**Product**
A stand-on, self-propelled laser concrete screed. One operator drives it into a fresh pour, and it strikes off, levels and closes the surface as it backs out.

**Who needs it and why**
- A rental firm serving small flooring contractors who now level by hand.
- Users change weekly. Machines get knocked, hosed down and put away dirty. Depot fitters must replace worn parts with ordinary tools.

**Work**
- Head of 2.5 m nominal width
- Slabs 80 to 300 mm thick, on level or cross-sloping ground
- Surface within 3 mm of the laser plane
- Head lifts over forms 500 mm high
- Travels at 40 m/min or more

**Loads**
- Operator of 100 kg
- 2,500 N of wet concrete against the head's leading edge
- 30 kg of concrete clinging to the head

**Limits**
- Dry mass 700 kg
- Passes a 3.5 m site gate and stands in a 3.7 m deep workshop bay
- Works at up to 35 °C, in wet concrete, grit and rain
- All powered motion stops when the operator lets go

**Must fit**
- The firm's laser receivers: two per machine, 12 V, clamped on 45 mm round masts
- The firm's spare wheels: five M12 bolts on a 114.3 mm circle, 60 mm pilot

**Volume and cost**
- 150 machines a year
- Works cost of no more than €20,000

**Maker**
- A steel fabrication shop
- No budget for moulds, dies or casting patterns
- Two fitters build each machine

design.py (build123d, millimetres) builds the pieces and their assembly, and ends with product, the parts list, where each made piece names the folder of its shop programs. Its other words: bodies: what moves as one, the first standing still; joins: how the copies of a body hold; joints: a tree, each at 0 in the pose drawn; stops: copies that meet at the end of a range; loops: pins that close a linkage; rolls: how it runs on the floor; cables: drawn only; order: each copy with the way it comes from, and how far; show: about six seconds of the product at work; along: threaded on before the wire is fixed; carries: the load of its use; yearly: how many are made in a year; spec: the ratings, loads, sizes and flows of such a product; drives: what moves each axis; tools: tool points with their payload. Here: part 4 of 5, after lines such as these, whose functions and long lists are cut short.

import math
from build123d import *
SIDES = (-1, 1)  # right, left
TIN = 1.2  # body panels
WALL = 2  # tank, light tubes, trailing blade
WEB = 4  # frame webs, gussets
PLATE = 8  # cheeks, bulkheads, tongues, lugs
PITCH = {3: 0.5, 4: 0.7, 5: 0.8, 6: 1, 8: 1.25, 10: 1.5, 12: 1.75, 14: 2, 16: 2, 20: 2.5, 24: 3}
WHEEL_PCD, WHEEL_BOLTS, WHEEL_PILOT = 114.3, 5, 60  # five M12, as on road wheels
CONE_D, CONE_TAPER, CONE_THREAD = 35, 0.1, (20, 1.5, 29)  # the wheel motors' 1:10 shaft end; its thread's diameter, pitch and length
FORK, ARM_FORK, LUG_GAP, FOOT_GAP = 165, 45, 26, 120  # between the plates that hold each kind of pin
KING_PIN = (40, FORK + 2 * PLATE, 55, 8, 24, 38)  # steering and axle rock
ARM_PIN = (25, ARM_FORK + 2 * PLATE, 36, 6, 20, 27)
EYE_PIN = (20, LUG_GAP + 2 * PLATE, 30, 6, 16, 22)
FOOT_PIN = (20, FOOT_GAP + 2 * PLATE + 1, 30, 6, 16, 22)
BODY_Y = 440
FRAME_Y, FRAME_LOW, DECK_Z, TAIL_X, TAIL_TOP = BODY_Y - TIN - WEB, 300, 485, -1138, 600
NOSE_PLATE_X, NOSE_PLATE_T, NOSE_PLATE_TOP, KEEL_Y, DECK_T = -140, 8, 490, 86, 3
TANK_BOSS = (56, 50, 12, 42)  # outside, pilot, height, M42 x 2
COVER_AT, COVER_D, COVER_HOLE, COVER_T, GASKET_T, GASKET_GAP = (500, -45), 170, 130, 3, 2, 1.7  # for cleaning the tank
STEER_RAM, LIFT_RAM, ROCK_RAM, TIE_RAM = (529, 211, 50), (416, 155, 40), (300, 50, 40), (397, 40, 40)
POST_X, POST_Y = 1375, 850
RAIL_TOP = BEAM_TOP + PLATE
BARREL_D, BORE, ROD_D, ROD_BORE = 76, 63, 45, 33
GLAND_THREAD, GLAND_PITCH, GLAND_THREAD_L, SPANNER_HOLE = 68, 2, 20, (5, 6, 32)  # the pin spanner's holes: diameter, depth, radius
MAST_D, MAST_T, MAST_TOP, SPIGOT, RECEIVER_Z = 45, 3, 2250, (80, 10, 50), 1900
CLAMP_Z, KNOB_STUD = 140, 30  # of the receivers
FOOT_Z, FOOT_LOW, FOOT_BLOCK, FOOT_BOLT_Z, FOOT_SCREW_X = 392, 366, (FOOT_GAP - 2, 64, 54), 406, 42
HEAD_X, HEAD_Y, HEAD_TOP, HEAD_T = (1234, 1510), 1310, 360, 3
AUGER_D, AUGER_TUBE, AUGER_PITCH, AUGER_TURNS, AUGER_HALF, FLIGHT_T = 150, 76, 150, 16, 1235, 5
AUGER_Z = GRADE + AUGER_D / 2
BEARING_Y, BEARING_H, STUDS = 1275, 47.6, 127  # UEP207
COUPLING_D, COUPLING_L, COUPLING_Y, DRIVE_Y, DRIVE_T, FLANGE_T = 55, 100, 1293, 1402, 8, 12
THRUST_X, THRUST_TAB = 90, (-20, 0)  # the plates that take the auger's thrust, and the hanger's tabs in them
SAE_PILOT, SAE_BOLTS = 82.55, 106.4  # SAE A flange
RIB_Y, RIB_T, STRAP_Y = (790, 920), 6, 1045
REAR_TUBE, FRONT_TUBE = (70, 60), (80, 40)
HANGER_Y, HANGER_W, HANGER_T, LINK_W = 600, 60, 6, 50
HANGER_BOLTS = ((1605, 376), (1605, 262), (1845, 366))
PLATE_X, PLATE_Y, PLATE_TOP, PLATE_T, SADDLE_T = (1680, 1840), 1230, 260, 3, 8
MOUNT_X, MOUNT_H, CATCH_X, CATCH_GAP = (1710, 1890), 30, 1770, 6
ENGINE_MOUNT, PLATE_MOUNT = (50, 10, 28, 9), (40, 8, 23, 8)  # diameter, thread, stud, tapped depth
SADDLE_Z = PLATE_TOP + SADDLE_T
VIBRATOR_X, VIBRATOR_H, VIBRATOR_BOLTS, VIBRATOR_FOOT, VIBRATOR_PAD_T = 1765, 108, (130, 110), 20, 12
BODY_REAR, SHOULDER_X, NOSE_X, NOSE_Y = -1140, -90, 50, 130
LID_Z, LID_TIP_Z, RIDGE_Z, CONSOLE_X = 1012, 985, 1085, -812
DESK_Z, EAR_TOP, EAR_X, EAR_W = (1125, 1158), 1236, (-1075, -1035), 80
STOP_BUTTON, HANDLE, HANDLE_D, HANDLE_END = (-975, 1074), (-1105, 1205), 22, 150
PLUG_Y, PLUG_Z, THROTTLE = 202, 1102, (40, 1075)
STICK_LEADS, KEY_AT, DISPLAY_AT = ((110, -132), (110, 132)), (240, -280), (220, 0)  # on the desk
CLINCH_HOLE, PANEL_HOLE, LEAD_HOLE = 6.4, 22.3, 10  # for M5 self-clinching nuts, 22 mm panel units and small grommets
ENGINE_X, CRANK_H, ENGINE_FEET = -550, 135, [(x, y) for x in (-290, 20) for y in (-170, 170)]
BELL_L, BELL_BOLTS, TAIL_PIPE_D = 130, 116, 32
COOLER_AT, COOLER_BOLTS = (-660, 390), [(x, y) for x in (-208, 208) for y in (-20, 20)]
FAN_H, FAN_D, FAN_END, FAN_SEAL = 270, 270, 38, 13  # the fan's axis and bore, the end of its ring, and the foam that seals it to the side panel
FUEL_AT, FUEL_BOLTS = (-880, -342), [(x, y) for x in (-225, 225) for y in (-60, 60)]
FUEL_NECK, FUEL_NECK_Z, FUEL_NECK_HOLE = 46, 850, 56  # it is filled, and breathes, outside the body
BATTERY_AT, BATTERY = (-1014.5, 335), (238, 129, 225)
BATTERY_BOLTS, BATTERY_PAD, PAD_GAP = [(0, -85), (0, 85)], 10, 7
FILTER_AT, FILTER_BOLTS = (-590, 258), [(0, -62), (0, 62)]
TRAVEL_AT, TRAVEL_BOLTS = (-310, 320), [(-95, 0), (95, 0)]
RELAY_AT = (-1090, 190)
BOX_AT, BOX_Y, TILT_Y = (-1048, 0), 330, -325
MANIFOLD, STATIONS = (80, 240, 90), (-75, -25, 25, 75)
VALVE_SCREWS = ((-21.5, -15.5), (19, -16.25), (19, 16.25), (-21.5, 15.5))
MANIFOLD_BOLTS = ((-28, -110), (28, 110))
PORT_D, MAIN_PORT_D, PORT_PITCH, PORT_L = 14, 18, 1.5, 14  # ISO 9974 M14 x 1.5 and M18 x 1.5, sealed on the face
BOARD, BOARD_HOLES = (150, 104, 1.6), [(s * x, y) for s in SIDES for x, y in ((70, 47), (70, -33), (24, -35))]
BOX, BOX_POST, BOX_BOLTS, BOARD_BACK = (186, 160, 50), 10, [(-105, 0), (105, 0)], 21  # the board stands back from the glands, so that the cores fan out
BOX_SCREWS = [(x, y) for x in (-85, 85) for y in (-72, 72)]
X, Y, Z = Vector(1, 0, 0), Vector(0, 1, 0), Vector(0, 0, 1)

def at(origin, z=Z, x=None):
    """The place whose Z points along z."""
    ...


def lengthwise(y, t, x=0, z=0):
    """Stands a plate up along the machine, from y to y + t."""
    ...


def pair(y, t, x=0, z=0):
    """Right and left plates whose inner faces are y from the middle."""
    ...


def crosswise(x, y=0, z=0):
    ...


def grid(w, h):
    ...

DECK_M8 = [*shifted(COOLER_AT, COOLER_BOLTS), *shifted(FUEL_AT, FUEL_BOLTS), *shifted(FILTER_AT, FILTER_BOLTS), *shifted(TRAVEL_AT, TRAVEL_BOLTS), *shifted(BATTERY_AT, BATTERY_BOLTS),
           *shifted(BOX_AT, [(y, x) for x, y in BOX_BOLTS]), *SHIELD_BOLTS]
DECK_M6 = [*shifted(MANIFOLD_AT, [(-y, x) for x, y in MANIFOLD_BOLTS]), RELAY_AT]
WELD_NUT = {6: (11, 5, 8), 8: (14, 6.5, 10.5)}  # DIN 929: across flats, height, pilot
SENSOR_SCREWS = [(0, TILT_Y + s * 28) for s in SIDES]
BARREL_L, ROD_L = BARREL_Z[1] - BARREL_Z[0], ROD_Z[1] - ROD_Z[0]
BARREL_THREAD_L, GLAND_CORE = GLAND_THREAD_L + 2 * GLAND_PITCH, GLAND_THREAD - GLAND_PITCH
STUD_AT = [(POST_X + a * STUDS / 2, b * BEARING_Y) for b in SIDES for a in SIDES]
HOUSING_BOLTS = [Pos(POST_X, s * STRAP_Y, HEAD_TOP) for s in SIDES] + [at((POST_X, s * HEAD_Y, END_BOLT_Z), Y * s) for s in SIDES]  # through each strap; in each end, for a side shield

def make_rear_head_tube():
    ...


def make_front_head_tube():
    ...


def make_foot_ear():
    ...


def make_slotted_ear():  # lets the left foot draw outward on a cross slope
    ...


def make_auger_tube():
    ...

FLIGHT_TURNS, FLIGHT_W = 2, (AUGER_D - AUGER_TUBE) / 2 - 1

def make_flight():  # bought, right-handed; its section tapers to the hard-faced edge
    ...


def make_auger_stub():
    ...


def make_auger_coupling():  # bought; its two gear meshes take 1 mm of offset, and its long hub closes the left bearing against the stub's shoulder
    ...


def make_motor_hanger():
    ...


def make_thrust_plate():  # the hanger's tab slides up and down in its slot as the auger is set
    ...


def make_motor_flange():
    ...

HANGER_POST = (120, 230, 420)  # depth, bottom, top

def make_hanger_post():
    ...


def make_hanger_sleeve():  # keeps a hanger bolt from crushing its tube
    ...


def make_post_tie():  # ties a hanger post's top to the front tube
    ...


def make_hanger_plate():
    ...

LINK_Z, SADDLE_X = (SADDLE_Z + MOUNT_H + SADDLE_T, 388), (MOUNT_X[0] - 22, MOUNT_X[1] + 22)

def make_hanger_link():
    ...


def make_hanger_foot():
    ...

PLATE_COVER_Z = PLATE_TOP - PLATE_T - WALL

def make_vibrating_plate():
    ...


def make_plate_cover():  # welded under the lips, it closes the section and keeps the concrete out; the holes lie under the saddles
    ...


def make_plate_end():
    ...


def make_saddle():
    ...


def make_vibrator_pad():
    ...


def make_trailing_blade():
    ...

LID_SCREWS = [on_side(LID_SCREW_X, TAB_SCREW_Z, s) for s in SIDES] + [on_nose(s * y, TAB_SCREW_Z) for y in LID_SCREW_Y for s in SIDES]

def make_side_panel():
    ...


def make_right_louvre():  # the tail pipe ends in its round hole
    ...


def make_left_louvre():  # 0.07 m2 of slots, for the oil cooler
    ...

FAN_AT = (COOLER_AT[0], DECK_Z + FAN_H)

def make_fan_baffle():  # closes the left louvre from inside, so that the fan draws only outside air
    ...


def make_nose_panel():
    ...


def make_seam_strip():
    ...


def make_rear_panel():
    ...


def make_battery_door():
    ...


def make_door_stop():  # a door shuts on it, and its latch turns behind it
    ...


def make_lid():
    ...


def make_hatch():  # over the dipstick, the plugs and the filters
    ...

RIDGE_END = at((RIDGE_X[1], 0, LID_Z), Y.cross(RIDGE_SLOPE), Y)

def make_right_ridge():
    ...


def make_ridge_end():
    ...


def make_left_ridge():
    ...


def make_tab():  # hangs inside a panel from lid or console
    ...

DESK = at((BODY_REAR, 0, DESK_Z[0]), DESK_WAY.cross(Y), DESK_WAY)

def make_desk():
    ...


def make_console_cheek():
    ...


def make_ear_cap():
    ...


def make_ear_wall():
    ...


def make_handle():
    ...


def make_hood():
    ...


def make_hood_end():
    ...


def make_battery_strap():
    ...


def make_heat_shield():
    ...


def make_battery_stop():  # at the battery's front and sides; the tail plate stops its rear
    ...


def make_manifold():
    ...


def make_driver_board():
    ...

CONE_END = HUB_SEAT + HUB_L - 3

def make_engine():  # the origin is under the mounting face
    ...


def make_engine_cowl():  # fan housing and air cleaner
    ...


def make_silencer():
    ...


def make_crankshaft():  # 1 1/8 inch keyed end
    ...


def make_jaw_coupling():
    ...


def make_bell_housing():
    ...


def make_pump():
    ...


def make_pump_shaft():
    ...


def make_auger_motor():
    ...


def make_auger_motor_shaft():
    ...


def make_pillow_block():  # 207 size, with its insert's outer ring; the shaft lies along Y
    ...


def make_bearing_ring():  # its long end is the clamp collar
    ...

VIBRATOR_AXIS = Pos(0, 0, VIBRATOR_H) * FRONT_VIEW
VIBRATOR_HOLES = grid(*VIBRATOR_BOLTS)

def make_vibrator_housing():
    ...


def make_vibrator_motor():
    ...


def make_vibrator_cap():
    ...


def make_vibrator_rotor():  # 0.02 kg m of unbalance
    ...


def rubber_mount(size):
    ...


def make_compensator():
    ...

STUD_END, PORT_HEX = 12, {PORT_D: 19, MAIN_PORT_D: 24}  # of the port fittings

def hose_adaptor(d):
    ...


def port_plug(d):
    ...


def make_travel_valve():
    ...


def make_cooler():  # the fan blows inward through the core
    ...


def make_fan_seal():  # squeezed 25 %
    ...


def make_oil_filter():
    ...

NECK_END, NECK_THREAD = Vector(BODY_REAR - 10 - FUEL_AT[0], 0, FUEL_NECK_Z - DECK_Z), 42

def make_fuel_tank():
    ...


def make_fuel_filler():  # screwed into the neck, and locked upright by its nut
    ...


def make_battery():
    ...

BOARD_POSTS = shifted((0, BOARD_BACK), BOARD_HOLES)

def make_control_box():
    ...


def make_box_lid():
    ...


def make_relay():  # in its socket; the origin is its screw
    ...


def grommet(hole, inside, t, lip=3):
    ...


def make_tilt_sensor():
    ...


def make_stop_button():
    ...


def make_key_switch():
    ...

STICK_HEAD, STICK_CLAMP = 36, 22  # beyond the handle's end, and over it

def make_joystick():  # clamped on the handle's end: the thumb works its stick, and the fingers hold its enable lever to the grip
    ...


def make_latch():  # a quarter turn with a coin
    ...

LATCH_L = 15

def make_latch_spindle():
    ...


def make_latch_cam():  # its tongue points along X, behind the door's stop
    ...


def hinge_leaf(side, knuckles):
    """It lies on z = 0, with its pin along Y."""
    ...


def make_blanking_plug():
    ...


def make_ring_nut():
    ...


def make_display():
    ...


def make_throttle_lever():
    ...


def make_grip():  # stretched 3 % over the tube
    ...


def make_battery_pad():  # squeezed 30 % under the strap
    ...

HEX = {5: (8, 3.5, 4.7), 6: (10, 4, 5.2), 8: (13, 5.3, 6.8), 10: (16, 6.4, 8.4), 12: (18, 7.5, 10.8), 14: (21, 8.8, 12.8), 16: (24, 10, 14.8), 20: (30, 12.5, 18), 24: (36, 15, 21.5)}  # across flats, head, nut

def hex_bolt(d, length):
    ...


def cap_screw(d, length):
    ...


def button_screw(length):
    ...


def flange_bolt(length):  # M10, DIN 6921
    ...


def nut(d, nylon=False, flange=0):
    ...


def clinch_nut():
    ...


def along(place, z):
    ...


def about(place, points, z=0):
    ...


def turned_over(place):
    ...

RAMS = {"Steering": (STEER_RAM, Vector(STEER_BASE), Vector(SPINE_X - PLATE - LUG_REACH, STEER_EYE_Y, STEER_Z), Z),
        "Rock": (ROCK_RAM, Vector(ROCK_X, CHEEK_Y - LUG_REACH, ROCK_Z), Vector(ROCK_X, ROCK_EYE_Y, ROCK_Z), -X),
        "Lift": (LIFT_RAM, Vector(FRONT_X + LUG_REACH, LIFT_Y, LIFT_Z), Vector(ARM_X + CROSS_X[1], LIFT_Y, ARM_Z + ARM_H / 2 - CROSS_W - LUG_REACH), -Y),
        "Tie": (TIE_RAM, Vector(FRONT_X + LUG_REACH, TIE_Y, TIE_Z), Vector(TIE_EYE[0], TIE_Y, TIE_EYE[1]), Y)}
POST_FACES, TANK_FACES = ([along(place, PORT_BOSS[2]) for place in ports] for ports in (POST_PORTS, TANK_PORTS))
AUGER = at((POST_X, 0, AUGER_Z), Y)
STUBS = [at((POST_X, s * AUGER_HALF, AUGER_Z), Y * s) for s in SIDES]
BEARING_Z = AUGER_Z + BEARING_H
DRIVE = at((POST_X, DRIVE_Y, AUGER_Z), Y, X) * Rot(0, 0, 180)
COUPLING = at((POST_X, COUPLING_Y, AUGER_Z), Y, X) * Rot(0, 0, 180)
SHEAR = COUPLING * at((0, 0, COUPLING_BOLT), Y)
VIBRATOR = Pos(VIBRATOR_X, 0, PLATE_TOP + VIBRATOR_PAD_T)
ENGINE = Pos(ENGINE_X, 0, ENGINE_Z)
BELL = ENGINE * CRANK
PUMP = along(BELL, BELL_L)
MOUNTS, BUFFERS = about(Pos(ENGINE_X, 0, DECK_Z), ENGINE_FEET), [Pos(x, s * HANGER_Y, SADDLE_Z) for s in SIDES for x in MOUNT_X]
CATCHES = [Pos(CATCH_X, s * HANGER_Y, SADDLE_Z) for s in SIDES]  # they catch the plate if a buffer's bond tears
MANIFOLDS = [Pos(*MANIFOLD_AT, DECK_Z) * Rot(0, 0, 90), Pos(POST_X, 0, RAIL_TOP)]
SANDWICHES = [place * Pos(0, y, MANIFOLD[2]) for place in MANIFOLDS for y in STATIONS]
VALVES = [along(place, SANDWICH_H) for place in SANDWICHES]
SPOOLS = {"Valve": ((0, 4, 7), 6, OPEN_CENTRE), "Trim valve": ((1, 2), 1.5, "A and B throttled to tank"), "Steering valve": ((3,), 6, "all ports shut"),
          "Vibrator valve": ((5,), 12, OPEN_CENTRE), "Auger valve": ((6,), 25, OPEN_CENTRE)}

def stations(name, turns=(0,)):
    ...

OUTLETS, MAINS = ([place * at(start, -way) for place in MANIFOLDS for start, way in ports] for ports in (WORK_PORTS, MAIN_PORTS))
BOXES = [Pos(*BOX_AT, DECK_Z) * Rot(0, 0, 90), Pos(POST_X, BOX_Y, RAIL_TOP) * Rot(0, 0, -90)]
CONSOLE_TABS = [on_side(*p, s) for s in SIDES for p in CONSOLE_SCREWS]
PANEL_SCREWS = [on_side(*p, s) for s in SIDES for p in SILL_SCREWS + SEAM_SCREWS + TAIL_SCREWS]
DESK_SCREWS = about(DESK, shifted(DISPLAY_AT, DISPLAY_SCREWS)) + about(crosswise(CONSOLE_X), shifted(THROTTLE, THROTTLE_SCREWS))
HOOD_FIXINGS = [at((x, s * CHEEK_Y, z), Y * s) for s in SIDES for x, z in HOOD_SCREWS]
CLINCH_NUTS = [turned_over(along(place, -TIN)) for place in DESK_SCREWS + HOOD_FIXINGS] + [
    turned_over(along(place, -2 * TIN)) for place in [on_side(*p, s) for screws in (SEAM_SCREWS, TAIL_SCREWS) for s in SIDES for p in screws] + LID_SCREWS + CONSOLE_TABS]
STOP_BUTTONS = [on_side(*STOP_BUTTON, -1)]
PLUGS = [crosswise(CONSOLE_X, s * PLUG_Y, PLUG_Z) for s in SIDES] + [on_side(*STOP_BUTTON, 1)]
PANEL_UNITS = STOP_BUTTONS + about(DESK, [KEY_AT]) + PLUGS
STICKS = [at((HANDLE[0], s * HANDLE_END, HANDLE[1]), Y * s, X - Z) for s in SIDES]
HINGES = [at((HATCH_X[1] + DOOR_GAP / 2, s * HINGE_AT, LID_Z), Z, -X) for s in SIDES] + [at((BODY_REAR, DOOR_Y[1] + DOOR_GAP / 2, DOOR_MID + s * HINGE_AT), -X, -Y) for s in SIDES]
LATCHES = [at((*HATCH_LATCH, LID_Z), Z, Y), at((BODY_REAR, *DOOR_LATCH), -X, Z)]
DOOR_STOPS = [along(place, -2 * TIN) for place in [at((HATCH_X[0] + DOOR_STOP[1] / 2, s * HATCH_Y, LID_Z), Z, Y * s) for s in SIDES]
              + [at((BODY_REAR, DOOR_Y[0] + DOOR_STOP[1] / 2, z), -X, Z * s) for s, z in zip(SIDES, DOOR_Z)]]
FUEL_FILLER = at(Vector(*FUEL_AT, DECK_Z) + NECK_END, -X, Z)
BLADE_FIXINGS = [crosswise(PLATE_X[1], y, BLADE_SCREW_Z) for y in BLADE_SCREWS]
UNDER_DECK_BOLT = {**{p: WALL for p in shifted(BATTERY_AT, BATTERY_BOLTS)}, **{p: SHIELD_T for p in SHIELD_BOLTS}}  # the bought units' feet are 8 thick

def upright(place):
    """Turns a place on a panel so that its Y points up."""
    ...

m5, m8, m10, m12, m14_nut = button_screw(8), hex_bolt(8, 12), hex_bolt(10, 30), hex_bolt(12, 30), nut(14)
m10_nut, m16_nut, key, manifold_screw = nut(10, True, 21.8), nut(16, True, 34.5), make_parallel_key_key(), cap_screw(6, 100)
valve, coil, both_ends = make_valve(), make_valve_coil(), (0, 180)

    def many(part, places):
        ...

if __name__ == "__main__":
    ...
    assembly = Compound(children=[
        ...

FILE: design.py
        *many(flange_bolt(25), [along(place, RIB_T * (k < 2)) for k, place in enumerate(HOUSING_BOLTS)]),  # Housing bolt
        *many(m10_nut, [turned_over(along(place, -HEAD_T)) for place in HOUSING_BOLTS]),  # Housing nut
        at((HEAD_X[0] + 40, -RIB_Y[0], HEAD_TOP + REAR_TUBE[1] / 2), Y) * make_rear_head_tube(),  # Rear head tube-1
        at((HEAD_X[1] - 60, -RIB_Y[0], HEAD_TOP + FRONT_TUBE[1] / 2), Y) * make_front_head_tube(),  # Front head tube-1
        *many(make_foot_ear(), [crosswise(POST_X + x, -POST_Y, FOOT_Z) for x in (-FOOT_GAP / 2 - PLATE, FOOT_GAP / 2)]),  # Foot ear
        *many(make_slotted_ear(), [crosswise(POST_X + x, POST_Y, FOOT_Z) for x in (-FOOT_GAP / 2 - PLATE, FOOT_GAP / 2)]),  # Slotted ear
        AUGER * make_auger_tube(),  # Auger tube-1
        *many(make_flight(), [along(AUGER, AUGER_PITCH * (k - AUGER_TURNS / 2)) for k in range(0, AUGER_TURNS, FLIGHT_TURNS)]),  # Flight
        *many(make_auger_stub(), STUBS),  # Auger stub
        *many(make_pillow_block(), [turned_over(Pos(POST_X, s * BEARING_Y, BEARING_Z)) for s in SIDES]),  # Auger bearing
        *many(make_bearing_ring(), [along(place, BEARING_Y - AUGER_HALF) for place in STUBS]),  # Auger bearing ring
        *many(hex_bolt(14, 120), [at((*p, BEARING_Z - 18), -Z) for p in STUD_AT]),  # Bearing stud
        *many(m14_nut, [Pos(x, y, z) for x, y in STUD_AT for z in (BEARING_Z + DRIVE_T * (y > 0), HEAD_TOP - HEAD_T - HEX[14][2], HEAD_TOP)]),  # Stud nut
        Pos(POST_X, BEARING_Y, BEARING_Z) * make_motor_hanger(),  # Motor hanger-1
        lengthwise(DRIVE_Y - FLANGE_T, FLANGE_T, POST_X, AUGER_Z) * make_motor_flange(),  # Motor flange-1
        *many(make_thrust_plate(), [crosswise(POST_X + x) for x in (-THRUST_X - RIB_T, THRUST_X)]),  # Thrust plate
        DRIVE * make_auger_motor(),  # Auger motor-1
        DRIVE * make_auger_motor_shaft(),  # Auger motor shaft-1
        *many(m12, about(DRIVE, [(s * SAE_BOLTS / 2, 0) for s in SIDES], 16)),  # Auger motor bolt
        COUPLING * make_auger_coupling(),  # Auger coupling-1
        along(SHEAR, COUPLING_D / 2) * hex_bolt(10, 70),  # Shear bolt-1
        along(turned_over(SHEAR), COUPLING_D / 2) * nut(10, True),  # Shear nut-1
        *many(make_hanger_post(), [Pos(HEAD_X[1] + HANGER_POST[0] / 2, s * HANGER_Y, HANGER_POST[1]) for s in SIDES]),  # Hanger post
        *many(make_post_tie(), [Pos(0, s * HANGER_Y, HEAD_TOP + FRONT_TUBE[1]) for s in SIDES]),  # Post tie
        *many(make_hanger_sleeve(), [at((x, s * HANGER_Y, z), Y) for s in SIDES for x, z in HANGER_BOLTS]),  # Hanger sleeve
        *many(make_hanger_plate(), [Pos(0, s * HANGER_Y, 0) * place for s in SIDES for place in pair(HANGER_W / 2, HANGER_T)]),  # Hanger plate
        *many(hex_bolt(16, 100), [at((x, s * (HANGER_Y + HANGER_W / 2 + HANGER_T), z), Y * s) for s in SIDES for x, z in HANGER_BOLTS]),  # Hanger bolt
        *many(nut(16, True), [at((x, s * (HANGER_Y - HANGER_W / 2 - HANGER_T), z), Y * -s) for s in SIDES for x, z in HANGER_BOLTS]),  # Hanger nut
        *many(make_hanger_link(), [Pos(HANGER_BOLTS[2][0], s * HANGER_Y, LINK_Z[0]) for s in SIDES]),  # Hanger link
        *many(make_hanger_foot(), [Pos(0, s * HANGER_Y, SADDLE_Z + MOUNT_H) for s in SIDES]),  # Hanger foot
        *many(rubber_mount(PLATE_MOUNT), BUFFERS),  # Plate buffer
        *many(hex_bolt(8, 14), [along(place, MOUNT_H + SADDLE_T) for place in BUFFERS]),  # Buffer bolt, thread lock
        *many(flange_bolt(60), [along(place, MOUNT_H + SADDLE_T + CATCH_GAP) for place in CATCHES]),  # Catch bolt
        *many(nut(10), CATCHES),  # Catch nut
        *many(rubber_mount(ENGINE_MOUNT), MOUNTS),  # Rubber mount
        *many(hex_bolt(10, 16), [along(place, MOUNT_H + 8) for place in MOUNTS]),  # Mount bolt, thread lock
        *many(m10_nut, [turned_over(along(place, -DECK_T)) for place in MOUNTS]),  # Mount nut
        Pos() * make_vibrating_plate(),  # Vibrating plate-1
        Pos(0, 0, PLATE_COVER_Z) * make_plate_cover(),  # Plate cover-1
        *many(make_plate_end(), pair(PLATE_Y, PLATE_T)),  # Plate end
        *many(make_saddle(), [Pos(0, s * HANGER_Y, PLATE_TOP) for s in SIDES]),  # Saddle
        along(VIBRATOR, -VIBRATOR_PAD_T) * make_vibrator_pad(),  # Vibrator pad-1
        Pos() * make_trailing_blade(),  # Trailing blade-1
        *many(button_screw(12), [along(place, WALL) for place in BLADE_FIXINGS]),  # Blade screw, thread lock

        *many(clinch_nut(), [turned_over(along(place, -PLATE_T)) for place in BLADE_FIXINGS]),  # Blade nut
        VIBRATOR * make_vibrator_housing(),  # Vibrator housing-1
        VIBRATOR * VIBRATOR_AXIS * make_vibrator_motor(),  # Vibrator motor-1
        VIBRATOR * VIBRATOR_AXIS * make_vibrator_cap(),  # Vibrator cap-1
        VIBRATOR * VIBRATOR_AXIS * make_vibrator_rotor(),  # Vibrator rotor-1
        *many(m10, about(VIBRATOR, VIBRATOR_HOLES, VIBRATOR_FOOT)),  # Vibrator bolt, thread lock
        ENGINE * make_engine(),  # Engine-1
        ENGINE * make_engine_cowl(),  # Engine cowl-1
        ENGINE * make_silencer(),  # Silencer-1
        BELL * make_crankshaft(),  # Crankshaft-1
        BELL * make_jaw_coupling(),  # Pump coupling-1
        BELL * make_bell_housing(),  # Bell housing-1
        PUMP * make_pump(),  # Pump-1
        PUMP * make_pump_shaft(),  # Pump shaft-1
        *many(m10, about(BELL, grid(BELL_BOLTS, BELL_BOLTS), 12) + about(PUMP, [(s * SAE_BOLTS / 2, 0) for s in SIDES], 14)),  # Pump bolt
        Pos(*COOLER_AT, DECK_Z) * make_cooler(),  # Oil cooler-1
        Pos(*FUEL_AT, DECK_Z) * make_fuel_tank(),  # Fuel tank-1
        at((BODY_REAR, FUEL_AT[1], FUEL_NECK_Z), X) * grommet(FUEL_NECK_HOLE, FUEL_NECK, TIN),  # Neck grommet-1
        FUEL_FILLER * make_fuel_filler(),  # Fuel filler-1
        Pos() * make_heat_shield(),  # Heat shield-1
        Pos(*FILTER_AT, DECK_Z) * make_oil_filter(),  # Oil filter-1
        Pos(*TRAVEL_AT, DECK_Z) * make_travel_valve(),  # Travel valve-1
        Pos(*BATTERY_AT, DECK_Z) * make_battery(),  # Battery-1
        Pos(*BATTERY_AT, DECK_Z) * Rot(0, 0, 90) * make_battery_strap(),  # Battery strap-1
        Pos(*BATTERY_AT, DECK_Z + BATTERY[2] + PAD_GAP - BATTERY_PAD) * make_battery_pad(),  # Battery pad-1
        *many(make_battery_stop(), [Pos(*BATTERY_AT, DECK_Z) * place for place in [crosswise(BATTERY[0] / 2 + 0.2), *pair(BATTERY[1] / 2 + 0.2, WEB, BATTERY[0] / 2 - 45)]]),  # Battery stop
        *many(hex_bolt(8, 20), [Pos(*p, DECK_Z + UNDER_DECK_BOLT.get(p, 8)) for p in DECK_M8] + about(BOXES[1], BOX_BOLTS, 8)),  # Deck bolt, thread lock
        *many(make_manifold(), MANIFOLDS),  # Manifold
        *many(manifold_screw, [p for place in MANIFOLDS for p in about(place, MANIFOLD_BOLTS, MANIFOLD[2])]),  # Manifold screw
        *many(make_compensator(), SANDWICHES),  # Compensator
        *many(valve, stations("Valve")),  # Valve
        *many(coil, stations("Valve", both_ends)),  # Valve coil
        *many(valve, stations("Trim valve")),  # Trim valve
        *many(coil, stations("Trim valve", both_ends)),  # Trim valve coil
        *many(valve, stations("Steering valve")),  # Steering valve
        *many(coil, stations("Steering valve", both_ends)),  # Steering valve coil
        *many(valve, stations("Vibrator valve")),  # Vibrator valve
        *many(coil, stations("Vibrator valve", both_ends)),  # Vibrator valve coil
        *many(valve, stations("Auger valve")),  # Auger valve
        *many(coil, stations("Auger valve", both_ends)),  # Auger valve coil
        *many(cap_screw(5, 90), [p for place in VALVES for p in about(place, VALVE_SCREWS, 42)]),  # Valve screw
        *many(hose_adaptor(MAIN_PORT_D), MAINS[:-2]),  # Main adaptor
        *many(hose_adaptor(PORT_D), OUTLETS + POST_FACES[1::2] + TANK_FACES[1:]),  # Hose adaptor
        *many(port_plug(MAIN_PORT_D), MAINS[-2:]),  # Port plug
        *many(make_control_box(), BOXES),  # Control box
        *many(make_driver_board(), [place * Pos(0, BOARD_BACK, BOX_POST) for place in BOXES]),  # Driver board
        *many(cap_screw(3, 6), [p for place in BOXES for p in about(place, BOARD_POSTS, BOX_POST + BOARD[2])]),  # Board screw
        *many(make_box_lid(), [along(place, BOX[2]) for place in BOXES]),  # Box lid
        *many(cap_screw(4, 12), [p for place in BOXES for p in about(place, BOX_SCREWS, BOX[2] + 4)]),  # Box screw
        Pos(*RELAY_AT, DECK_Z) * make_relay(),  # Relay-1
        Pos(*RELAY_AT, DECK_Z + 4) * cap_screw(6, 12),  # Relay screw-1
        Pos(POST_X, TILT_Y, RAIL_TOP) * make_tilt_sensor(),  # Tilt sensor-1
        *many(cap_screw(6, 12), about(Pos(POST_X, 0, RAIL_TOP), SENSOR_SCREWS, 6)),  # Sensor screw
        *many(make_side_panel(), pair(BODY_Y - TIN, TIN)),  # Side panel
        Pos(0, -BODY_Y, 0) * make_right_louvre(),  # Right louvre-1
        Pos(0, BODY_Y, 0) * make_left_louvre(),  # Left louvre-1
        lengthwise(BODY_Y - 2 * TIN, TIN) * make_fan_baffle(),  # Fan baffle-1
        at((FAN_AT[0], BODY_Y - 2 * TIN, FAN_AT[1]), -Y) * make_fan_seal(),  # Fan seal-1
        Pos() * make_nose_panel(),  # Nose panel-1
        *many(make_seam_strip(), pair(BODY_Y - 2 * TIN, TIN)),  # Seam strip
        Pos() * make_rear_panel(),  # Rear panel-1
        *many(m5, PANEL_SCREWS),  # Panel screw, thread lock
        Pos() * make_lid(),  # Lid-1
        Pos(0, 0, LID_Z - TIN) * make_hatch(),  # Hatch-1
        Pos() * make_battery_door(),  # Battery door-1
        *many(make_door_stop(), DOOR_STOPS),  # Door stop
        *many(hinge_leaf(-1, (0, 2, 4)), HINGES),  # Hinge
        *many(hinge_leaf(1, (1, 3)), HINGES),  # Hinge leaf
        *many(make_latch(), LATCHES),  # Latch
        *many(make_latch_spindle(), LATCHES),  # Latch spindle
        *many(make_latch_cam(), LATCHES),  # Latch cam
        *many(m5, [turned_over(along(place, -LATCH_L - WALL)) for place in LATCHES]),  # Latch screw, thread lock
        Pos() * make_right_ridge(),  # Right ridge-1
        Pos() * make_left_ridge(),  # Left ridge-1
        *many(make_ridge_end(), [RIDGE_END, RIDGE_END * Pos(0, 0, TIN) * Rot(0, 180, 0)]),  # Ridge end
        *many(make_tab(), [along(upright(place), -2 * TIN) for place in LID_SCREWS + CONSOLE_TABS]),  # Tab
        *many(m5, LID_SCREWS + CONSOLE_TABS),  # Tab screw, thread lock
        Pos() * make_desk(),  # Desk-1
        *many(make_console_cheek(), pair(BODY_Y - TIN, TIN)),  # Console cheek
        *many(make_ear_cap(), [Pos(0, TIN - BODY_Y, 0), Pos(0, BODY_Y - EAR_W + TIN, 0)]),  # Ear cap
        *many(make_ear_wall(), pair(BODY_Y - EAR_W, TIN)),  # Ear wall
        *many(make_handle(), [at((HANDLE[0], s * HANDLE_END, HANDLE[1]), Y * s) for s in SIDES]),  # Handle
        *many(make_grip(), [along(place, STICK_CLAMP + 1) for place in STICKS]),  # Grip
        *many(make_stop_button(), STOP_BUTTONS),  # Emergency stop button
        DESK * Pos(*KEY_AT) * make_key_switch(),  # Key switch-1
        *many(make_joystick(), STICKS),  # Joystick
        *many(grommet(LEAD_HOLE, 6, TIN, 1), [turned_over(place) for place in about(DESK, STICK_LEADS)]),  # Lead grommet
        *many(make_blanking_plug(), PLUGS),  # Blanking plug
        *many(make_ring_nut(), [turned_over(along(place, -TIN)) for place in PANEL_UNITS + LATCHES]),  # Ring nut
        DESK * Pos(*DISPLAY_AT) * make_display(),  # Display-1
        crosswise(CONSOLE_X, *THROTTLE) * make_throttle_lever(),  # Throttle lever-1
        *many(button_screw(12), [along(place, 6) for place in DESK_SCREWS]),  # Console screw
        Pos() * make_hood(),  # Hood-1
        Pos() * make_hood_end(),  # Hood end-1
        *many(button_screw(16), [along(place, PLATE) for place in HOOD_FIXINGS]),  # Hood screw
        *many(clinch_nut(), CLINCH_NUTS),  # Clinch nut
    ])

# ---------------------------------------------------------------- product

DARK, WHITE, ZINC, BRIGHT = "#30343f paint", "white paint", "zinc steel", "bright steel"
S235, S355, S700, DC01, ALLOY, ALUMINIUM = "mild steel S235", "structural steel S355", "structural steel S700MC", "steel DC01", "alloy steel 42CrMo4", "aluminium 6061-T6"


def made(material, finish, *names, **more):
    return {name: {"folder": name.lower().replace(" ", "_"), "material": material, "finish": finish, **more} for name in names}


def unit(name, finish, grams, *threads, material="steel"):
    return {"bought": name, "material": material, "finish": finish, "grams": grams, **({"threads": list(threads)} if threads else {})}


def thread(male, d, start, end, pitch=None):
    return {"male": male, "d": d, "pitch": pitch or PITCH[d], "from": list(start), "to": list(end)}


def axial(male, d, low, high, pitch=None):
    return thread(male, d, (0, 0, low), (0, 0, high), pitch)


def standard(name, *names):
    return {n: {"bought": name} for n in names}


def pin_thread(size):
    return [axial(True, size[4], size[1] + 2 * PITCH[size[4]], size[1] + size[5])]


def ram_pieces(name, size, grams, more=""):
    sold = f"hydraulic cylinder {size[2]}/25 x {size[1]}, {size[0]} closed, eye ends for 20 mm pins, side ports, 180 bar{more}"
    return {f"{name} cylinder": unit(sold, DARK, grams[0]), f"{name} rod": unit(sold, "chrome", grams[1])}


def valve_pieces(name):
    _, flow, centre = SPOOLS[name]
    sold = f"proportional 4/3 hydraulic valve ISO 4401-03, {flow} l/min meter-in spool, centre with {centre}, 12 V 1.5 A coils"
    return {name: unit(sold, ZINC, 1000), f"{name} coil": unit(sold, "black plastic", 400)}


WHEEL_MOTOR = "hydraulic orbital wheel motor 315 cm3, tapered roller bearings, high-pressure shaft seal, spring brake 600 N m with shuttle valve and release screw, 35 mm 1:10 keyed cone"
AUGER_MOTOR = "hydraulic orbital motor 160 cm3, check valves and high-pressure shaft seal, SAE A flange, 32 mm keyed shaft"
VIBRATOR_UNIT = "hydraulic vibrator with gear motor 4 cm3, case drain and overrun check valve, 2000 N at 3000 rpm"
ENGINE_UNIT = "air-cooled V-twin petrol engine 690 cc, 17 kW at 3600 rpm, electric start, 12 V 26 A charging coil"
PUMP_UNIT = "load-sensing axial piston pump 18 cm3, cut-off at 160 bar, torque limiter 38 N m, SAE A flange"
HINGE_UNIT = "weld-on stainless friction hinge 60 x 40, 2.5 N m"
LATCH_UNIT = "quarter-turn latch for a 22 mm hole, slotted insert, with friction spring"
BEARING_UNIT = "two-bolt housed ball bearing UEP207 with concentric clamp collar, 35 mm bore"
BOX_UNIT = "die-cast enclosure 186 x 160 x 54, IP67, flanged, with lid seal, vent and five cable glands"
PANEL_THREAD, TANK_MALE = axial(True, 22, -13, 0, 1.5), axial(True, TANK_BOSS[3], -14, 0, 2)
PORT_MALE, MAIN_MALE = (axial(True, d, -STUD_END, 0, PORT_PITCH) for d in (PORT_D, MAIN_PORT_D))
MAST_SCREW, PIN_SCREW, PANEL_SCREW, TAB_SCREW, BLADE_SCREW, LATCH_SCREW = (f"{name} screw, thread lock" for name in ("Mast", "Foot pin", "Panel", "Tab", "Blade", "Latch"))
VIBRATOR_BOLT, TANK_BOLT, FOOT_BOLT, DECK_BOLT, WHEEL_BOLT, MOUNT_BOLT, BUFFER_BOLT, END_BOLT, COVER_BOLT = (
    f"{name} bolt, thread lock" for name in ("Vibrator", "Tank", "Foot", "Deck", "Wheel", "Mount", "Buffer", "End", "Cover"))

pieces = {
    **made(S235, DARK, "Deck", "Rear side", "Keel", "Tail plate", "Platform cheek", "Battery stop", "Axle channel", "Axle floor", "Tank rail", "Tank floor", "Plough gusset", "Wing",
           "Wing gusset", "Head rib", "Head strap", "Rear head tube", "Front head tube", "Auger tube", "Motor flange", "Post tie", "Valve rail", "Hanger post", "Hanger plate", "Hanger link",
           "Hanger foot", "Vibrating plate", "Plate cover", "Plate end", "Saddle", "Vibrator pad", "Tank boss", "Cover ring", "Tank cover", "Pin stop"),
    **made(S355, DARK, "Nose plate", "Rear tongue", "Motor plate", "Cheek", "Rear bulkhead", "Front bulkhead", "Front tongue", "Spine web", "Steering bracket", "Arm ear", "King sleeve",
           "Lug", "Rock lever", "Arm plate", "Arm tube", "Arm cross tube", "Lifting eye", "Arm boss", "Crossbeam", "Beam cap", "Beam ear", "Post collar", "Port boss",
           "Foot ear", "Slotted ear", "Auger stub", "Platform", "Wheel disc", "Auger housing", "Housing end", "Motor hanger", "Thrust plate", "Hanger sleeve", "Steering pad", "Tie brace",
           "Crossmember", "Frame gusset", "Frame diagonal"),
    **made(S700, DARK, "Lift strut", "Pitch lever"),  # the most highly stressed plates
    **made(S355, DARK, "Post barrel", threads=[axial(False, GLAND_THREAD, z, z + BARREL_THREAD_L, GLAND_PITCH) for z in (0, BARREL_L - BARREL_THREAD_L)]),
    **made(DC01, WHITE, "Side panel", "Right louvre", "Left louvre", "Nose panel", "Seam strip", "Rear panel", "Lid", "Right ridge", "Left ridge", "Ridge end", "Tab", "Desk", "Console cheek", "Ear cap", "Ear wall", "Hood", "Hood end",
           "Fan baffle", "Hatch", "Battery door", "Door stop"),
    **made(DC01, DARK, "Tank shell", "Battery strap"),
    **made(DC01, BRIGHT, "Tank baffle"),
    **made("aluminium 5052-H32", "aluminium", "Heat shield"),
    **made(S235, WHITE, "Handle"),
    **made(ALLOY, ZINC, "Hub"),  # from quenched and tempered bar; the nut, at 250 N m, draws it onto its cone
    **made("steel C45", ZINC, "End cap", "Top rod"),
    **made("steel C45", DARK, "Foot block"),
    **made(ALLOY, ZINC, "King pin", threads=pin_thread(KING_PIN)),
    **made(ALLOY, ZINC, "Arm pin", threads=pin_thread(ARM_PIN)),
    **made(ALLOY, ZINC, "Eye pin", threads=pin_thread(EYE_PIN)),
    **made(ALLOY, ZINC, "Foot pin", threads=pin_thread(FOOT_PIN)),
    **made(S355, "chrome", "Post rod"),
    **made(S355, BRIGHT, "Piston"),
    **made("cast iron", DARK, "Gland", threads=[axial(True, GLAND_THREAD, 2 * GLAND_PITCH, GLAND_THREAD_L, GLAND_PITCH)]),
    **made(ALUMINIUM, "aluminium", "Mast", "Mast spigot", "Manifold"),
    **made("wear steel 450 HB", DARK, "Plough"),
    **made("stainless steel 304", "stainless steel", "Trailing blade"),
    **made("FR4", "green", "Driver board"),
    "Tyre": unit("lugged tyre 4.00-18, 680 x 100, filled with light puncture-proof foam", "#3a332b rubber", 12000, material="rubber NR"),
    "Rim": unit("rolled steel wheel rim 3.00 x 18, undrilled", DARK, 3600, material="mild steel"),
    "Hub nut": unit("flanged all-metal lock nut M20 x 1.5", ZINC, 90, axial(False, CONE_THREAD[0], 0, HEX[20][2], CONE_THREAD[1])),
    "Flight": unit("cold-rolled helicoid flighting 150 x 76, pitch 150, 5 mm, right hand, hard-faced edge, two turns", DARK, 1020, material="mild steel"),
    "Auger coupling": unit("double-engagement gear coupling 80 mm, 900 N m, sealed, bores 32, one hub keyed and one long for an M10 shear bolt", "blackened steel", 2400),
    "Wheel motor": unit(WHEEL_MOTOR, DARK, 10500, material="cast iron"),
    "Wheel motor shaft": unit(WHEEL_MOTOR, BRIGHT, 2000, axial(True, CONE_THREAD[0], CONE_END, CONE_END + CONE_THREAD[2], CONE_THREAD[1])),
    "Key": unit("parallel key DIN6885 A 10 x 8 x 50, steel C45", BRIGHT, 30),
    "King bush": unit("flanged composite bush 40 x 44 x 26, flange 53", "tin-plated steel", 62, material="mild steel strip with sintered bronze and PTFE lining"),
    "Arm bush": unit("flanged composite bush 25 x 28 x 16.5, flange 35", "tin-plated steel", 19, material="mild steel strip with sintered bronze and PTFE lining"),
    **ram_pieces("Steering", STEER_RAM, (3500, 2430)), **ram_pieces("Rock", ROCK_RAM, (1780, 1380)),
    **ram_pieces("Lift", LIFT_RAM, (2350, 1820), ", hose-burst valve in the rear port"), **ram_pieces("Tie", TIE_RAM, (2300, 1740), ", with welded-on double load-holding valve"),
    "Post valve": unit("double pilot-operated check valve, banjo-mounted M14 x 1.5, 210 bar", ZINC, 550, PORT_MALE),
    "Lock valve": unit("double load-holding valve, 160 bar", "red paint", 700, material="aluminium"),
    "Suction strainer": unit("tank-mounted suction strainer M42 x 2 with face seal, 80 l/min, tail for DN32 hose", ZINC, 550, TANK_MALE),
    "Return fitting": unit("hose fitting M42 x 2 with face seal, tail for DN12 hose", ZINC, 300, TANK_MALE),
    "Filler cap": unit("filler breather M42 x 2 with neck and dipstick", "black plastic", 120, TANK_MALE, material="PA6"),
    "Rod seal": unit("hydraulic rod seal 45 x 55 x 7, polyurethane u-cup, 400 bar", "blue", 5, material="polyurethane rubber"),
    "Wiper": unit("rod wiper 45 x 53 x 4.8, lip 3 proud", "black rubber", 3, material="rubber NBR"),
    "Piston seal": unit("double-acting piston seal 63 x 52 x 4.2, glide ring with energiser, ISO 7425-1", "blue", 5, material="polyurethane rubber"),
    "Wear band": {**unit("piston guide strip 6.1 x 1.5, cut for a 63 bore", "brown plastic", 5, material="PTFE"), "flexible": True},
    "Cover gasket": unit(f"flat gasket {COVER_D} x {COVER_HOLE} x {GASKET_T}, six holes", "black rubber", 23, material="rubber NBR"),
    "Drain plug": unit("magnetic drain plug M14 x 1.5 with face seal", ZINC, 28, PORT_MALE),
    "O-ring": {"bought": "ORING 57x3.5", "material": "rubber NBR, 90 Shore A"},
    "Laser receiver": unit("360 degree laser receiver 12 V 0.5 A, RS-485, with clamp for 45 mm masts", "black paint", 1800, thread(False, 10, (42, 0, CLAMP_Z), (MAST_D / 2, 0, CLAMP_Z)), material="aluminium"),
    "Star knob": unit("star knob 50, M10x30 stud, DIN 6336", "black plastic", 63, axial(True, 10, 0, -KNOB_STUD)),
    "Mast plug": unit("ribbed tube insert for 45 x 3 tube", "black plastic", 14, material="LDPE"),
    "Auger bearing": unit(BEARING_UNIT, DARK, 1380, material="cast iron"),
    "Auger bearing ring": unit(BEARING_UNIT, BRIGHT, 216, material="bearing steel 100Cr6"),
    "Auger motor": unit(AUGER_MOTOR, DARK, 6000, material="cast iron"),
    "Auger motor shaft": unit(AUGER_MOTOR, BRIGHT, 1200),
    **{name: unit(f"rubber buffer mount {d} x {MOUNT_H} M{m}, stud {stud} mm and tapped hole", "black rubber", grams, axial(True, m, 0, -stud), axial(False, m, MOUNT_H, MOUNT_H - depth), material="rubber NR")
       for name, (d, m, stud, depth), grams in (("Rubber mount", ENGINE_MOUNT, 152), ("Plate buffer", PLATE_MOUNT, 88))},
    "Grommet": unit("rubber grommet for a 70 mm hole, 60 mm bore, 3 mm panel", "black rubber", 18, material="rubber EPDM"),
    "Neck grommet": unit(f"rubber grommet for a {FUEL_NECK_HOLE} mm hole, {FUEL_NECK} mm bore, {TIN} mm panel", "black rubber", 11, material="rubber NBR"),
    "Lead grommet": unit(f"rubber grommet for a {LEAD_HOLE} mm hole, 6 mm bore, {TIN} mm panel", "black rubber", 0.3, material="rubber EPDM"),
    "Fan seal": unit(f"self-adhesive sponge strip 12 x {FAN_SEAL}, laid in a ring", "black rubber", 20, material="EPDM foam rubber"),
    "Hinge": unit(HINGE_UNIT, WHITE, 20, material="stainless steel 304"),
    "Hinge leaf": unit(HINGE_UNIT, WHITE, 14, material="stainless steel 304"),
    "Latch": unit(LATCH_UNIT, "chrome", 35, PANEL_THREAD, material="zinc"),
    "Latch spindle": unit(LATCH_UNIT, "chrome", 10, axial(False, 5, -LATCH_L, 9 - LATCH_L), material="zinc"),
    "Latch cam": unit("cranked latch tongue, 32 long, grip 2.4", ZINC, 13),
    "Cable tie": unit(f"UV-stabilised nylon cable tie, 370 long and 4.8 wide, closed round {BARREL_D} mm", "black plastic", 2.5, material="PA66"),
    "Relay": unit("automotive relay 12 V 40 A with coil diode, in a socket with fixing tab", "black plastic", 60, material="PA6"),
    "Vibrator housing": unit(VIBRATOR_UNIT, "#e0281e paint", 4500, material="aluminium"),
    "Vibrator motor": unit(VIBRATOR_UNIT, "aluminium", 1400, material="aluminium"),
    "Vibrator cap": unit(VIBRATOR_UNIT, "aluminium", 350, material="aluminium"),
    "Vibrator rotor": unit(VIBRATOR_UNIT, BRIGHT, 1700),
    "Engine": unit(ENGINE_UNIT, "aluminium", 31000, *[thread(False, 10, (0, y, CRANK_H + z), (-22, y, CRANK_H + z)) for y, z in grid(BELL_BOLTS, BELL_BOLTS)], material="aluminium"),
    "Engine cowl": unit(ENGINE_UNIT, "black plastic", 5000, material="PA6-GF30"),
    "Silencer": unit(ENGINE_UNIT, "blackened steel", 4000),
    "Crankshaft": unit(ENGINE_UNIT, BRIGHT, 7000),
    "Pump coupling": unit("jaw coupling 65 mm, keyed bores 28.575 and 19.05", "blackened steel", 1300),
    "Bell housing": unit("bell housing, engine face to SAE A", "aluminium", 1800, *[thread(False, 10, (s * SAE_BOLTS / 2, 0, BELL_L), (s * SAE_BOLTS / 2, 0, BELL_L - 18)) for s in SIDES], material="aluminium"),
    "Pump": unit(PUMP_UNIT, "black paint", 11000, material="cast iron"),
    "Pump shaft": unit(PUMP_UNIT, BRIGHT, 1200),
    "Oil cooler": unit("air blast oil cooler, core 350 x 420 x 63, 12 kW at 45 K, with 4 bar bypass and fan 12 V 80 W", "black paint", 7000, material="aluminium"),
    "Fuel tank": unit("petrol tank 20 l with side neck and tap", "aluminium", 3000, thread(False, NECK_THREAD, NECK_END, NECK_END + X * 16, 2), material="aluminium"),
    "Fuel filler": unit("filler elbow M42 x 2 with lock nut, seal and vented cap", "black plastic", 180, axial(True, NECK_THREAD, -14, 0, 2), material="aluminium"),
    "Oil filter": unit("spin-on return filter 10 micron, 80 l/min, with foot", "white paint", 1500),
    "Travel valve": unit("load-sensing proportional travel valve, 30 l/min motor spool, with compensator, 180 bar relief valve, tow valve and four-way flow divider with turning bypass, 12 V 1.5 A coils", ZINC, 6500),
    "Battery": unit("lead-acid starter battery 12 V 45 Ah, with 30 A terminal fuse", "black plastic", 12000, material="PP"),
    "Battery pad": unit("self-adhesive sponge strip 40 x 10", "black rubber", 7, material="EPDM foam rubber"),
    **{piece: entry for name in SPOOLS for piece, entry in valve_pieces(name).items()},
    "Compensator": unit("sandwich meter-in pressure compensator ISO 4401-03, 10 bar, with shuttle, adjustable load-sense relief and checked load-sense tee", "aluminium", 550, material="aluminium"),
    "Hose adaptor": unit("hydraulic hose adaptor M14 x 1.5 with face seal, ISO 9974-2", ZINC, 40, PORT_MALE),
    "Main adaptor": unit("hydraulic hose adaptor M18 x 1.5 with face seal, ISO 9974-2", ZINC, 62, MAIN_MALE),
    "Port plug": unit("port plug M18 x 1.5 with face seal, ISO 9974-4", ZINC, 46, MAIN_MALE),
    "Control box": unit(BOX_UNIT, "dark grey paint", 700, *[thread(False, 4, (*p, BOX[2]), (*p, BOX[2] - 12)) for p in BOX_SCREWS], *[thread(False, 3, (*p, BOX_POST), (*p, 4)) for p in BOARD_POSTS], material="aluminium"),
    "Box lid": unit("lid of " + BOX_UNIT, "dark grey paint", 310, material="aluminium"),
    "Tilt sensor": unit("inclination sensor 5 V, 0.5 to 4.5 V out", "black plastic", 90, material="PA6-GF30"),
    "Grip": unit("handlebar grip for 22 mm tube", "black rubber", 60, material="rubber EPDM"),
    "Emergency stop button": unit("emergency stop button 22 mm, 40 mm head, twist release, 1 NO + 1 NC", "red plastic", 56, PANEL_THREAD, material="PA6"),
    "Key switch": unit("ignition key switch 22 mm, off, run, start, 12 V 20 A", "chrome", 70, PANEL_THREAD, material="zinc"),
    "Joystick": unit("two-axis Hall thumb joystick 5 V with sprung enable lever, clamp for 22 mm handlebars", "black plastic", 130, material="PA6-GF30"),
    "Blanking plug": unit("blanking plug 22 mm", "chrome", 20, PANEL_THREAD, material="zinc"),
    "Ring nut": unit("panel ring nut M22 x 1.5", "grey plastic", 4, axial(False, 22, 0, 6, 1.5), material="PA6"),
    "Display": unit("grade display with keys, 5 inch, 12 V 0.4 A, RS-485", "black plastic", 450, material="PC"),
    "Throttle lever": unit("friction throttle lever with Bowden cable", "black plastic", 180, material="PA6-GF30"),
    "King washer": unit("large washer ISO 7093 M24", ZINC, 139),
    **{name: unit(f"flanged nylon-insert lock nut M{d}, DIN 6926", ZINC, grams, axial(False, d, 0, HEX[d][2]))
       for name, d, grams in (("Eye nut", 16, 48), ("Foot nut", 16, 48), ("Arm nut", 20, 90), ("Plough nut", 10, 14), ("Housing nut", 10, 14), ("Mount nut", 10, 14))},
    **{name: unit(f"hexagon weld nut M{d}, DIN 929", DARK, grams, axial(False, d, -WELD_NUT[d][1], 0.8)) for name, d, grams in (("Weld nut M6", 6, 3), ("Weld nut M8", 8, 6))},
    **{name: unit(f"hex flange bolt M10 x {length}, class 8.8, zinc plated, DIN 6921", ZINC, grams, axial(True, 10, -3, -length)) for name, length, grams in (("Plough bolt", 25, 30), ("Housing bolt", 25, 30), ("Catch bolt", 60, 52))},
    **standard("ISO4032 M10", "Catch nut"), **standard("ISO7040 M24", "King nut"), **standard("ISO7040 M16", "Hanger nut"), **standard("ISO7040 M10", "Shear nut"), **standard("ISO4032 M14", "Stud nut"),
    **standard("ISO4017 M14x120", "Bearing stud"), **standard("ISO4017 M16x100", "Hanger bolt"), **standard("ISO4017 M12x30", "Motor bolt", "Auger motor bolt"),
    **standard("ISO4017 M12x20", WHEEL_BOLT), **standard("ISO4017 M10x70", "Shear bolt"), **standard("ISO4017 M10x30", END_BOLT, "Pump bolt", VIBRATOR_BOLT),
    **standard("ISO4017 M8x14", BUFFER_BOLT), **standard("ISO4017 M10x16", MOUNT_BOLT), **standard("ISO4017 M10x12", FOOT_BOLT), **standard("ISO4017 M8x20", DECK_BOLT),
    **standard("ISO4017 M8x12", TANK_BOLT), **standard("ISO4017 M6x12", COVER_BOLT), **standard("ISO4762 M10x60", "Collar screw"), **standard("ISO4762 M6x100", "Manifold screw"), **standard("ISO4762 M6x50", "Lock valve screw"),
    **standard("ISO4762 M6x12", "Sensor screw", "Relay screw"), **standard("ISO4762 M5x90", "Valve screw"), **standard("ISO4762 M4x12", "Box screw"), **standard("ISO4762 M3x6", "Board screw"),
    **standard("ISO7380 M5x8", PANEL_SCREW, TAB_SCREW, LATCH_SCREW), **standard("ISO7380 M5x12", "Console screw", BLADE_SCREW), **standard("ISO7380 M5x16", "Hood screw"),
    **standard("ISO4026 M6x8", MAST_SCREW), **standard("ISO4026 M8x16", PIN_SCREW), **standard("CLINCH M5", "Clinch nut", "Blade nut"),
}


def ids(name, *numbers):
    """Copies by number; a pair (first, last) stands for all between."""
    return [f"{name}-{k}" for n in numbers for k in (range(n[0], n[1] + 1) if isinstance(n, tuple) else [n])]


def of(names, *numbers):
    return [copy for name in names.split("; ") for copy in ids(name, *numbers or [1])]


def xyz(v):
    return [round(c, 3) + 0.0 for c in (v.position if isinstance(v, Location) else Vector(v))]


def nth(k, count):
    """The k-th run of so many copies."""
    return count * (k - 1) + 1, count * k


def valve_at(station):
    """The valve on that station, with its coils."""
    name, k = next((name, spool[0].index(station) + 1) for name, spool in SPOOLS.items() if station in spool[0])
    return of(name, k) + of(f"{name} coil", nth(k, 2))


BOTH, FOUR = (1, 2), (1, 4)
DOORS = {1: "Hatch", 2: "Battery door"}
HANDS = {1: "right", 2: "left"}
WHEEL_NAMES = dict(enumerate((f"{end} {hand} wheel" for end in ("rear", "front") for hand in HANDS.values()), 1))

bodies = {
    "rear": of("Deck"),
    "front": of("Rear bulkhead; Front bulkhead; Tie brace; Lift strut; Steering bracket; Top rod; King sleeve; Lock valve; Tank floor; Tank shell; Suction strainer; Filler cap; Hood; Hood end")
    + of("Cheek; Front tongue; Spine web; Tank rail; Arm ear; King bush; Return fitting; Lock valve screw; Arm pin; Arm nut", BOTH) + of(f"End cap; {END_BOLT}; Frame gusset; Frame diagonal", BOTH) + of("King pin; King washer; King nut", 2)
    + of("Crossmember; Tank baffle; Cover ring; Cover gasket; Tank cover; Drain plug") + of(COVER_BOLT, (1, 6)) + of("Port boss", 5, 6) + of("Hose adaptor", 19) + of("Pin stop", 2, 3, 5, 7, (10, 12))
    + of("Lug", (3, 8), 11, 12) + of("Eye pin; Eye nut", 2, 3, 5, 7) + of(f"Tank boss; {TANK_BOLT}; Hood screw", FOUR) + of("Clinch nut", (7, 10)),
    "front axle": of("Axle channel; Axle floor; King sleeve", 2) + of("Motor plate; Wheel motor; King bush; Grommet", 3, 4) + of("Motor bolt", (9, 16)) + of("Rock lever", BOTH) + of("Eye pin; Eye nut; Pin stop", 4),
    **{name: of("Wheel motor shaft; Key; Hub; Hub nut; Wheel disc; Rim; Tyre", k) + of(WHEEL_BOLT, nth(k, WHEEL_BOLTS)) for k, name in WHEEL_NAMES.items()},
    "arm": of("Arm plate; Arm tube; Arm cross tube", BOTH) + of("Lifting eye") + of("Arm boss", FOUR) + of("Arm bush", (1, 8)) + of("Lug", 9, 10) + of("Eye pin; Eye nut; Pin stop", 6),
    "beam": of("Crossbeam; Valve rail; Tilt sensor") + of("Beam cap; Pitch lever; Post barrel; Post valve; Cable tie; Port plug; Sensor screw", BOTH) + of("Beam ear; Post collar; Collar screw; Port boss; Gland; Rod seal; Wiper; O-ring", FOUR)
    + of("Main adaptor", 5, 6) + of("Arm pin; Arm nut; Manifold screw", 3, 4) + of("Eye pin; Eye nut", 8) + of("Pin stop", 8, 13, 14) + of("Manifold; Control box; Driver board; Box lid", 2)
    + of("Compensator; Box screw", (5, 8)) + of("Board screw", (7, 12)) + [copy for k in range(4, 8) for copy in valve_at(k)] + of("Valve screw", (17, 32)) + of("Hose adaptor", (9, 18)) + of(DECK_BOLT, len(DECK_M8) + 1, len(DECK_M8) + 2),
    **{f"{hand} rod": of(f"Post rod; Piston; Piston seal; Foot block; {FOOT_BOLT}; Foot pin; Foot nut; {PIN_SCREW}; Mast spigot; Mast; {MAST_SCREW}; Mast plug; Laser receiver; Star knob", k) + of("Wear band", nth(k, 2)) for k, hand in HANDS.items()},
    "head": of("Auger housing; Plough; Rear head tube; Front head tube; Motor hanger; Motor flange; Auger motor; Vibrating plate; Plate cover; Vibrator pad; Trailing blade; Vibrator housing; Vibrator motor; Vibrator cap")
    + of("Housing end; Plough gusset; Wing; Wing gusset; Head strap; Foot ear; Slotted ear; Auger bearing; Auger motor bolt; Hanger post; Hanger link; Hanger foot; Plate end; Saddle", BOTH)
    + of(f"Head rib; Housing bolt; Housing nut; Bearing stud; Hanger plate; {VIBRATOR_BOLT}; Plate buffer; {BUFFER_BOLT}", FOUR) + of("Plough bolt; Plough nut; Hanger bolt; Hanger nut; Hanger sleeve", (1, 6)) + of("Stud nut", (1, 12))
    + of("Thrust plate; Post tie; Catch bolt; Catch nut", BOTH) + of(f"{BLADE_SCREW}; Blade nut", (1, 8)),
    "auger": of("Auger tube; Auger motor shaft; Auger coupling; Shear bolt; Shear nut") + of("Auger stub; Auger bearing ring", BOTH) + of("Flight", (1, 8)) + of("Key", 5),
    "vibrator": of("Vibrator rotor"),
    "crank": of("Crankshaft; Pump coupling; Pump shaft"),
    **{name.lower(): of(name) + of("Hinge leaf", nth(k, 2)) + of("Latch", k) + of("Ring nut", len(PANEL_UNITS) + k) for k, name in DOORS.items()},
    **{f"{name.lower()} latch": of(f"Latch spindle; Latch cam; {LATCH_SCREW}", k) for k, name in DOORS.items()},
    **{f"{name.lower()} {part}": of(f"{name} {part}") for name in RAMS for part in ("cylinder", "rod")},
}


def joined(how, first, *others):
    """Each of first to each of the others."""
    return [[a, b, how] for a in first for more in others for b in more]


def paired(how, first, second):
    """One to one, or each of first to an equal share of second."""
    return [[first[k * len(first) // len(second)], b, how] for k, b in enumerate(second)]


DECK_NUTS = of("Weld nut M8", (1, len(DECK_M8))) + of("Weld nut M6", (1, len(DECK_M6)))
joins = [
    *joined("weld", of("Deck"), of("Rear side; Keel", BOTH), of("Nose plate; Tail plate"), of("Battery stop", (1, 3)), DECK_NUTS),
    *joined("weld", of("Nose plate; Tail plate; Axle channel"), of("Rear side; Keel", BOTH)),
    *joined("weld", of("Nose plate"), of("Rear tongue", BOTH)),
    *joined("weld", of("Tail plate; Platform"), of("Platform cheek", BOTH)), *joined("weld", of("Tail plate"), of("Platform")),
    *paired("weld", of("Axle channel", BOTH), of("Axle floor", BOTH)), *paired("weld", of("Axle channel", BOTH), of("Motor plate", FOUR)), *paired("weld", of("Axle floor", BOTH), of("Motor plate", FOUR)),
    *joined("weld", of("Steering pad"), of("Axle channel"), of("Lug", BOTH)), *joined("weld", of("Axle channel", 2), of("King sleeve", 2), of("Rock lever", BOTH)),
    *joined("weld", of("King sleeve", 2), of("Rock lever", BOTH)), *joined("weld", of("Rear bulkhead; Front bulkhead"), of("Lift strut")),
    *joined("weld", of("Rear bulkhead"), of("Cheek; Front tongue; Spine web", BOTH)),
    *joined("weld", of("Front bulkhead"), of("Tie brace"), of("Cheek; Arm ear", BOTH), of("Lug", 7, 8, 11, 12)),
    *joined("weld", of("Front tongue", BOTH), of("Spine web", BOTH), of("Steering bracket; King sleeve")),
    *joined("weld", of("Steering bracket"), of("Spine web", BOTH), of("Lug", 3, 4)),
    *joined("weld", of("Cheek", BOTH), of("Tank rail", BOTH)), *joined("weld", of("Cheek", 2), of("Lug", 5, 6)),

    *joined("weld", of("Crossmember"), of("Cheek; Front tongue; Spine web", BOTH), of("Tank rail")), *joined("weld", of("Rear bulkhead"), of("Frame gusset", BOTH)),
    *joined("weld", of("Front tongue", 2), of("Frame gusset", BOTH)), *paired("weld", of("Cheek", BOTH), of("Frame gusset", BOTH)),
    *joined("weld", of("Rear bulkhead; Front bulkhead") + of("Tank rail", 2), of("Frame diagonal", BOTH)), *paired("weld", of("Cheek", BOTH), of("Frame diagonal", BOTH)),
    *paired("weld", of("Lug", 1, 4, 5) + of("Rock lever") + of("Lug", 8, 10, 12) + of("Pitch lever; Rear tongue", 2) + of("Front bulkhead") + of("Cheek", BOTH) + of("Beam ear", 3, 4), of("Pin stop", (1, 14))),
    *joined("weld", of("Tank shell"), of("Tank floor; Tank baffle; Cover ring"), of("Tank boss", FOUR), of("Port boss", 6)), *joined("weld", of("Tank floor"), of("Tank baffle"), of("Port boss", 5)),
    *paired("weld", of("Wheel disc", FOUR), of("Rim", FOUR)), *paired("press", of("Tyre", FOUR), of("Rim", FOUR)),
    *paired("press", of("King sleeve", BOTH), of("King bush", FOUR)), *paired("press", of("Arm boss", FOUR), of("Arm bush", (1, 8))),
    *paired("weld", of("Arm plate", BOTH), of("Arm tube", BOTH)), *paired("weld", of("Arm plate", BOTH), of("Arm boss", 1, 3, 2, 4)),
    *joined("weld", of("Arm tube", BOTH), of("Arm cross tube", BOTH)), *joined("weld", of("Arm cross tube", 2), of("Lifting eye"), of("Lug", 9, 10)),
    *joined("weld", of("Crossbeam"), of("Valve rail"), of("Beam cap; Pitch lever", BOTH), of("Beam ear", FOUR)), *joined("weld", of("Valve rail"), of("Pitch lever", BOTH)),
    *paired("weld", of("Beam cap", BOTH), of("Post collar", FOUR)), *paired("clamp", of("Post barrel", BOTH), of("Post collar", FOUR)), *paired("clamp", of("Post barrel", BOTH), of("Cable tie", BOTH)),
    *paired("weld", of("Post barrel", BOTH), of("Port boss", FOUR)), *paired("weld", of("Post rod", BOTH), of("Piston", BOTH)),
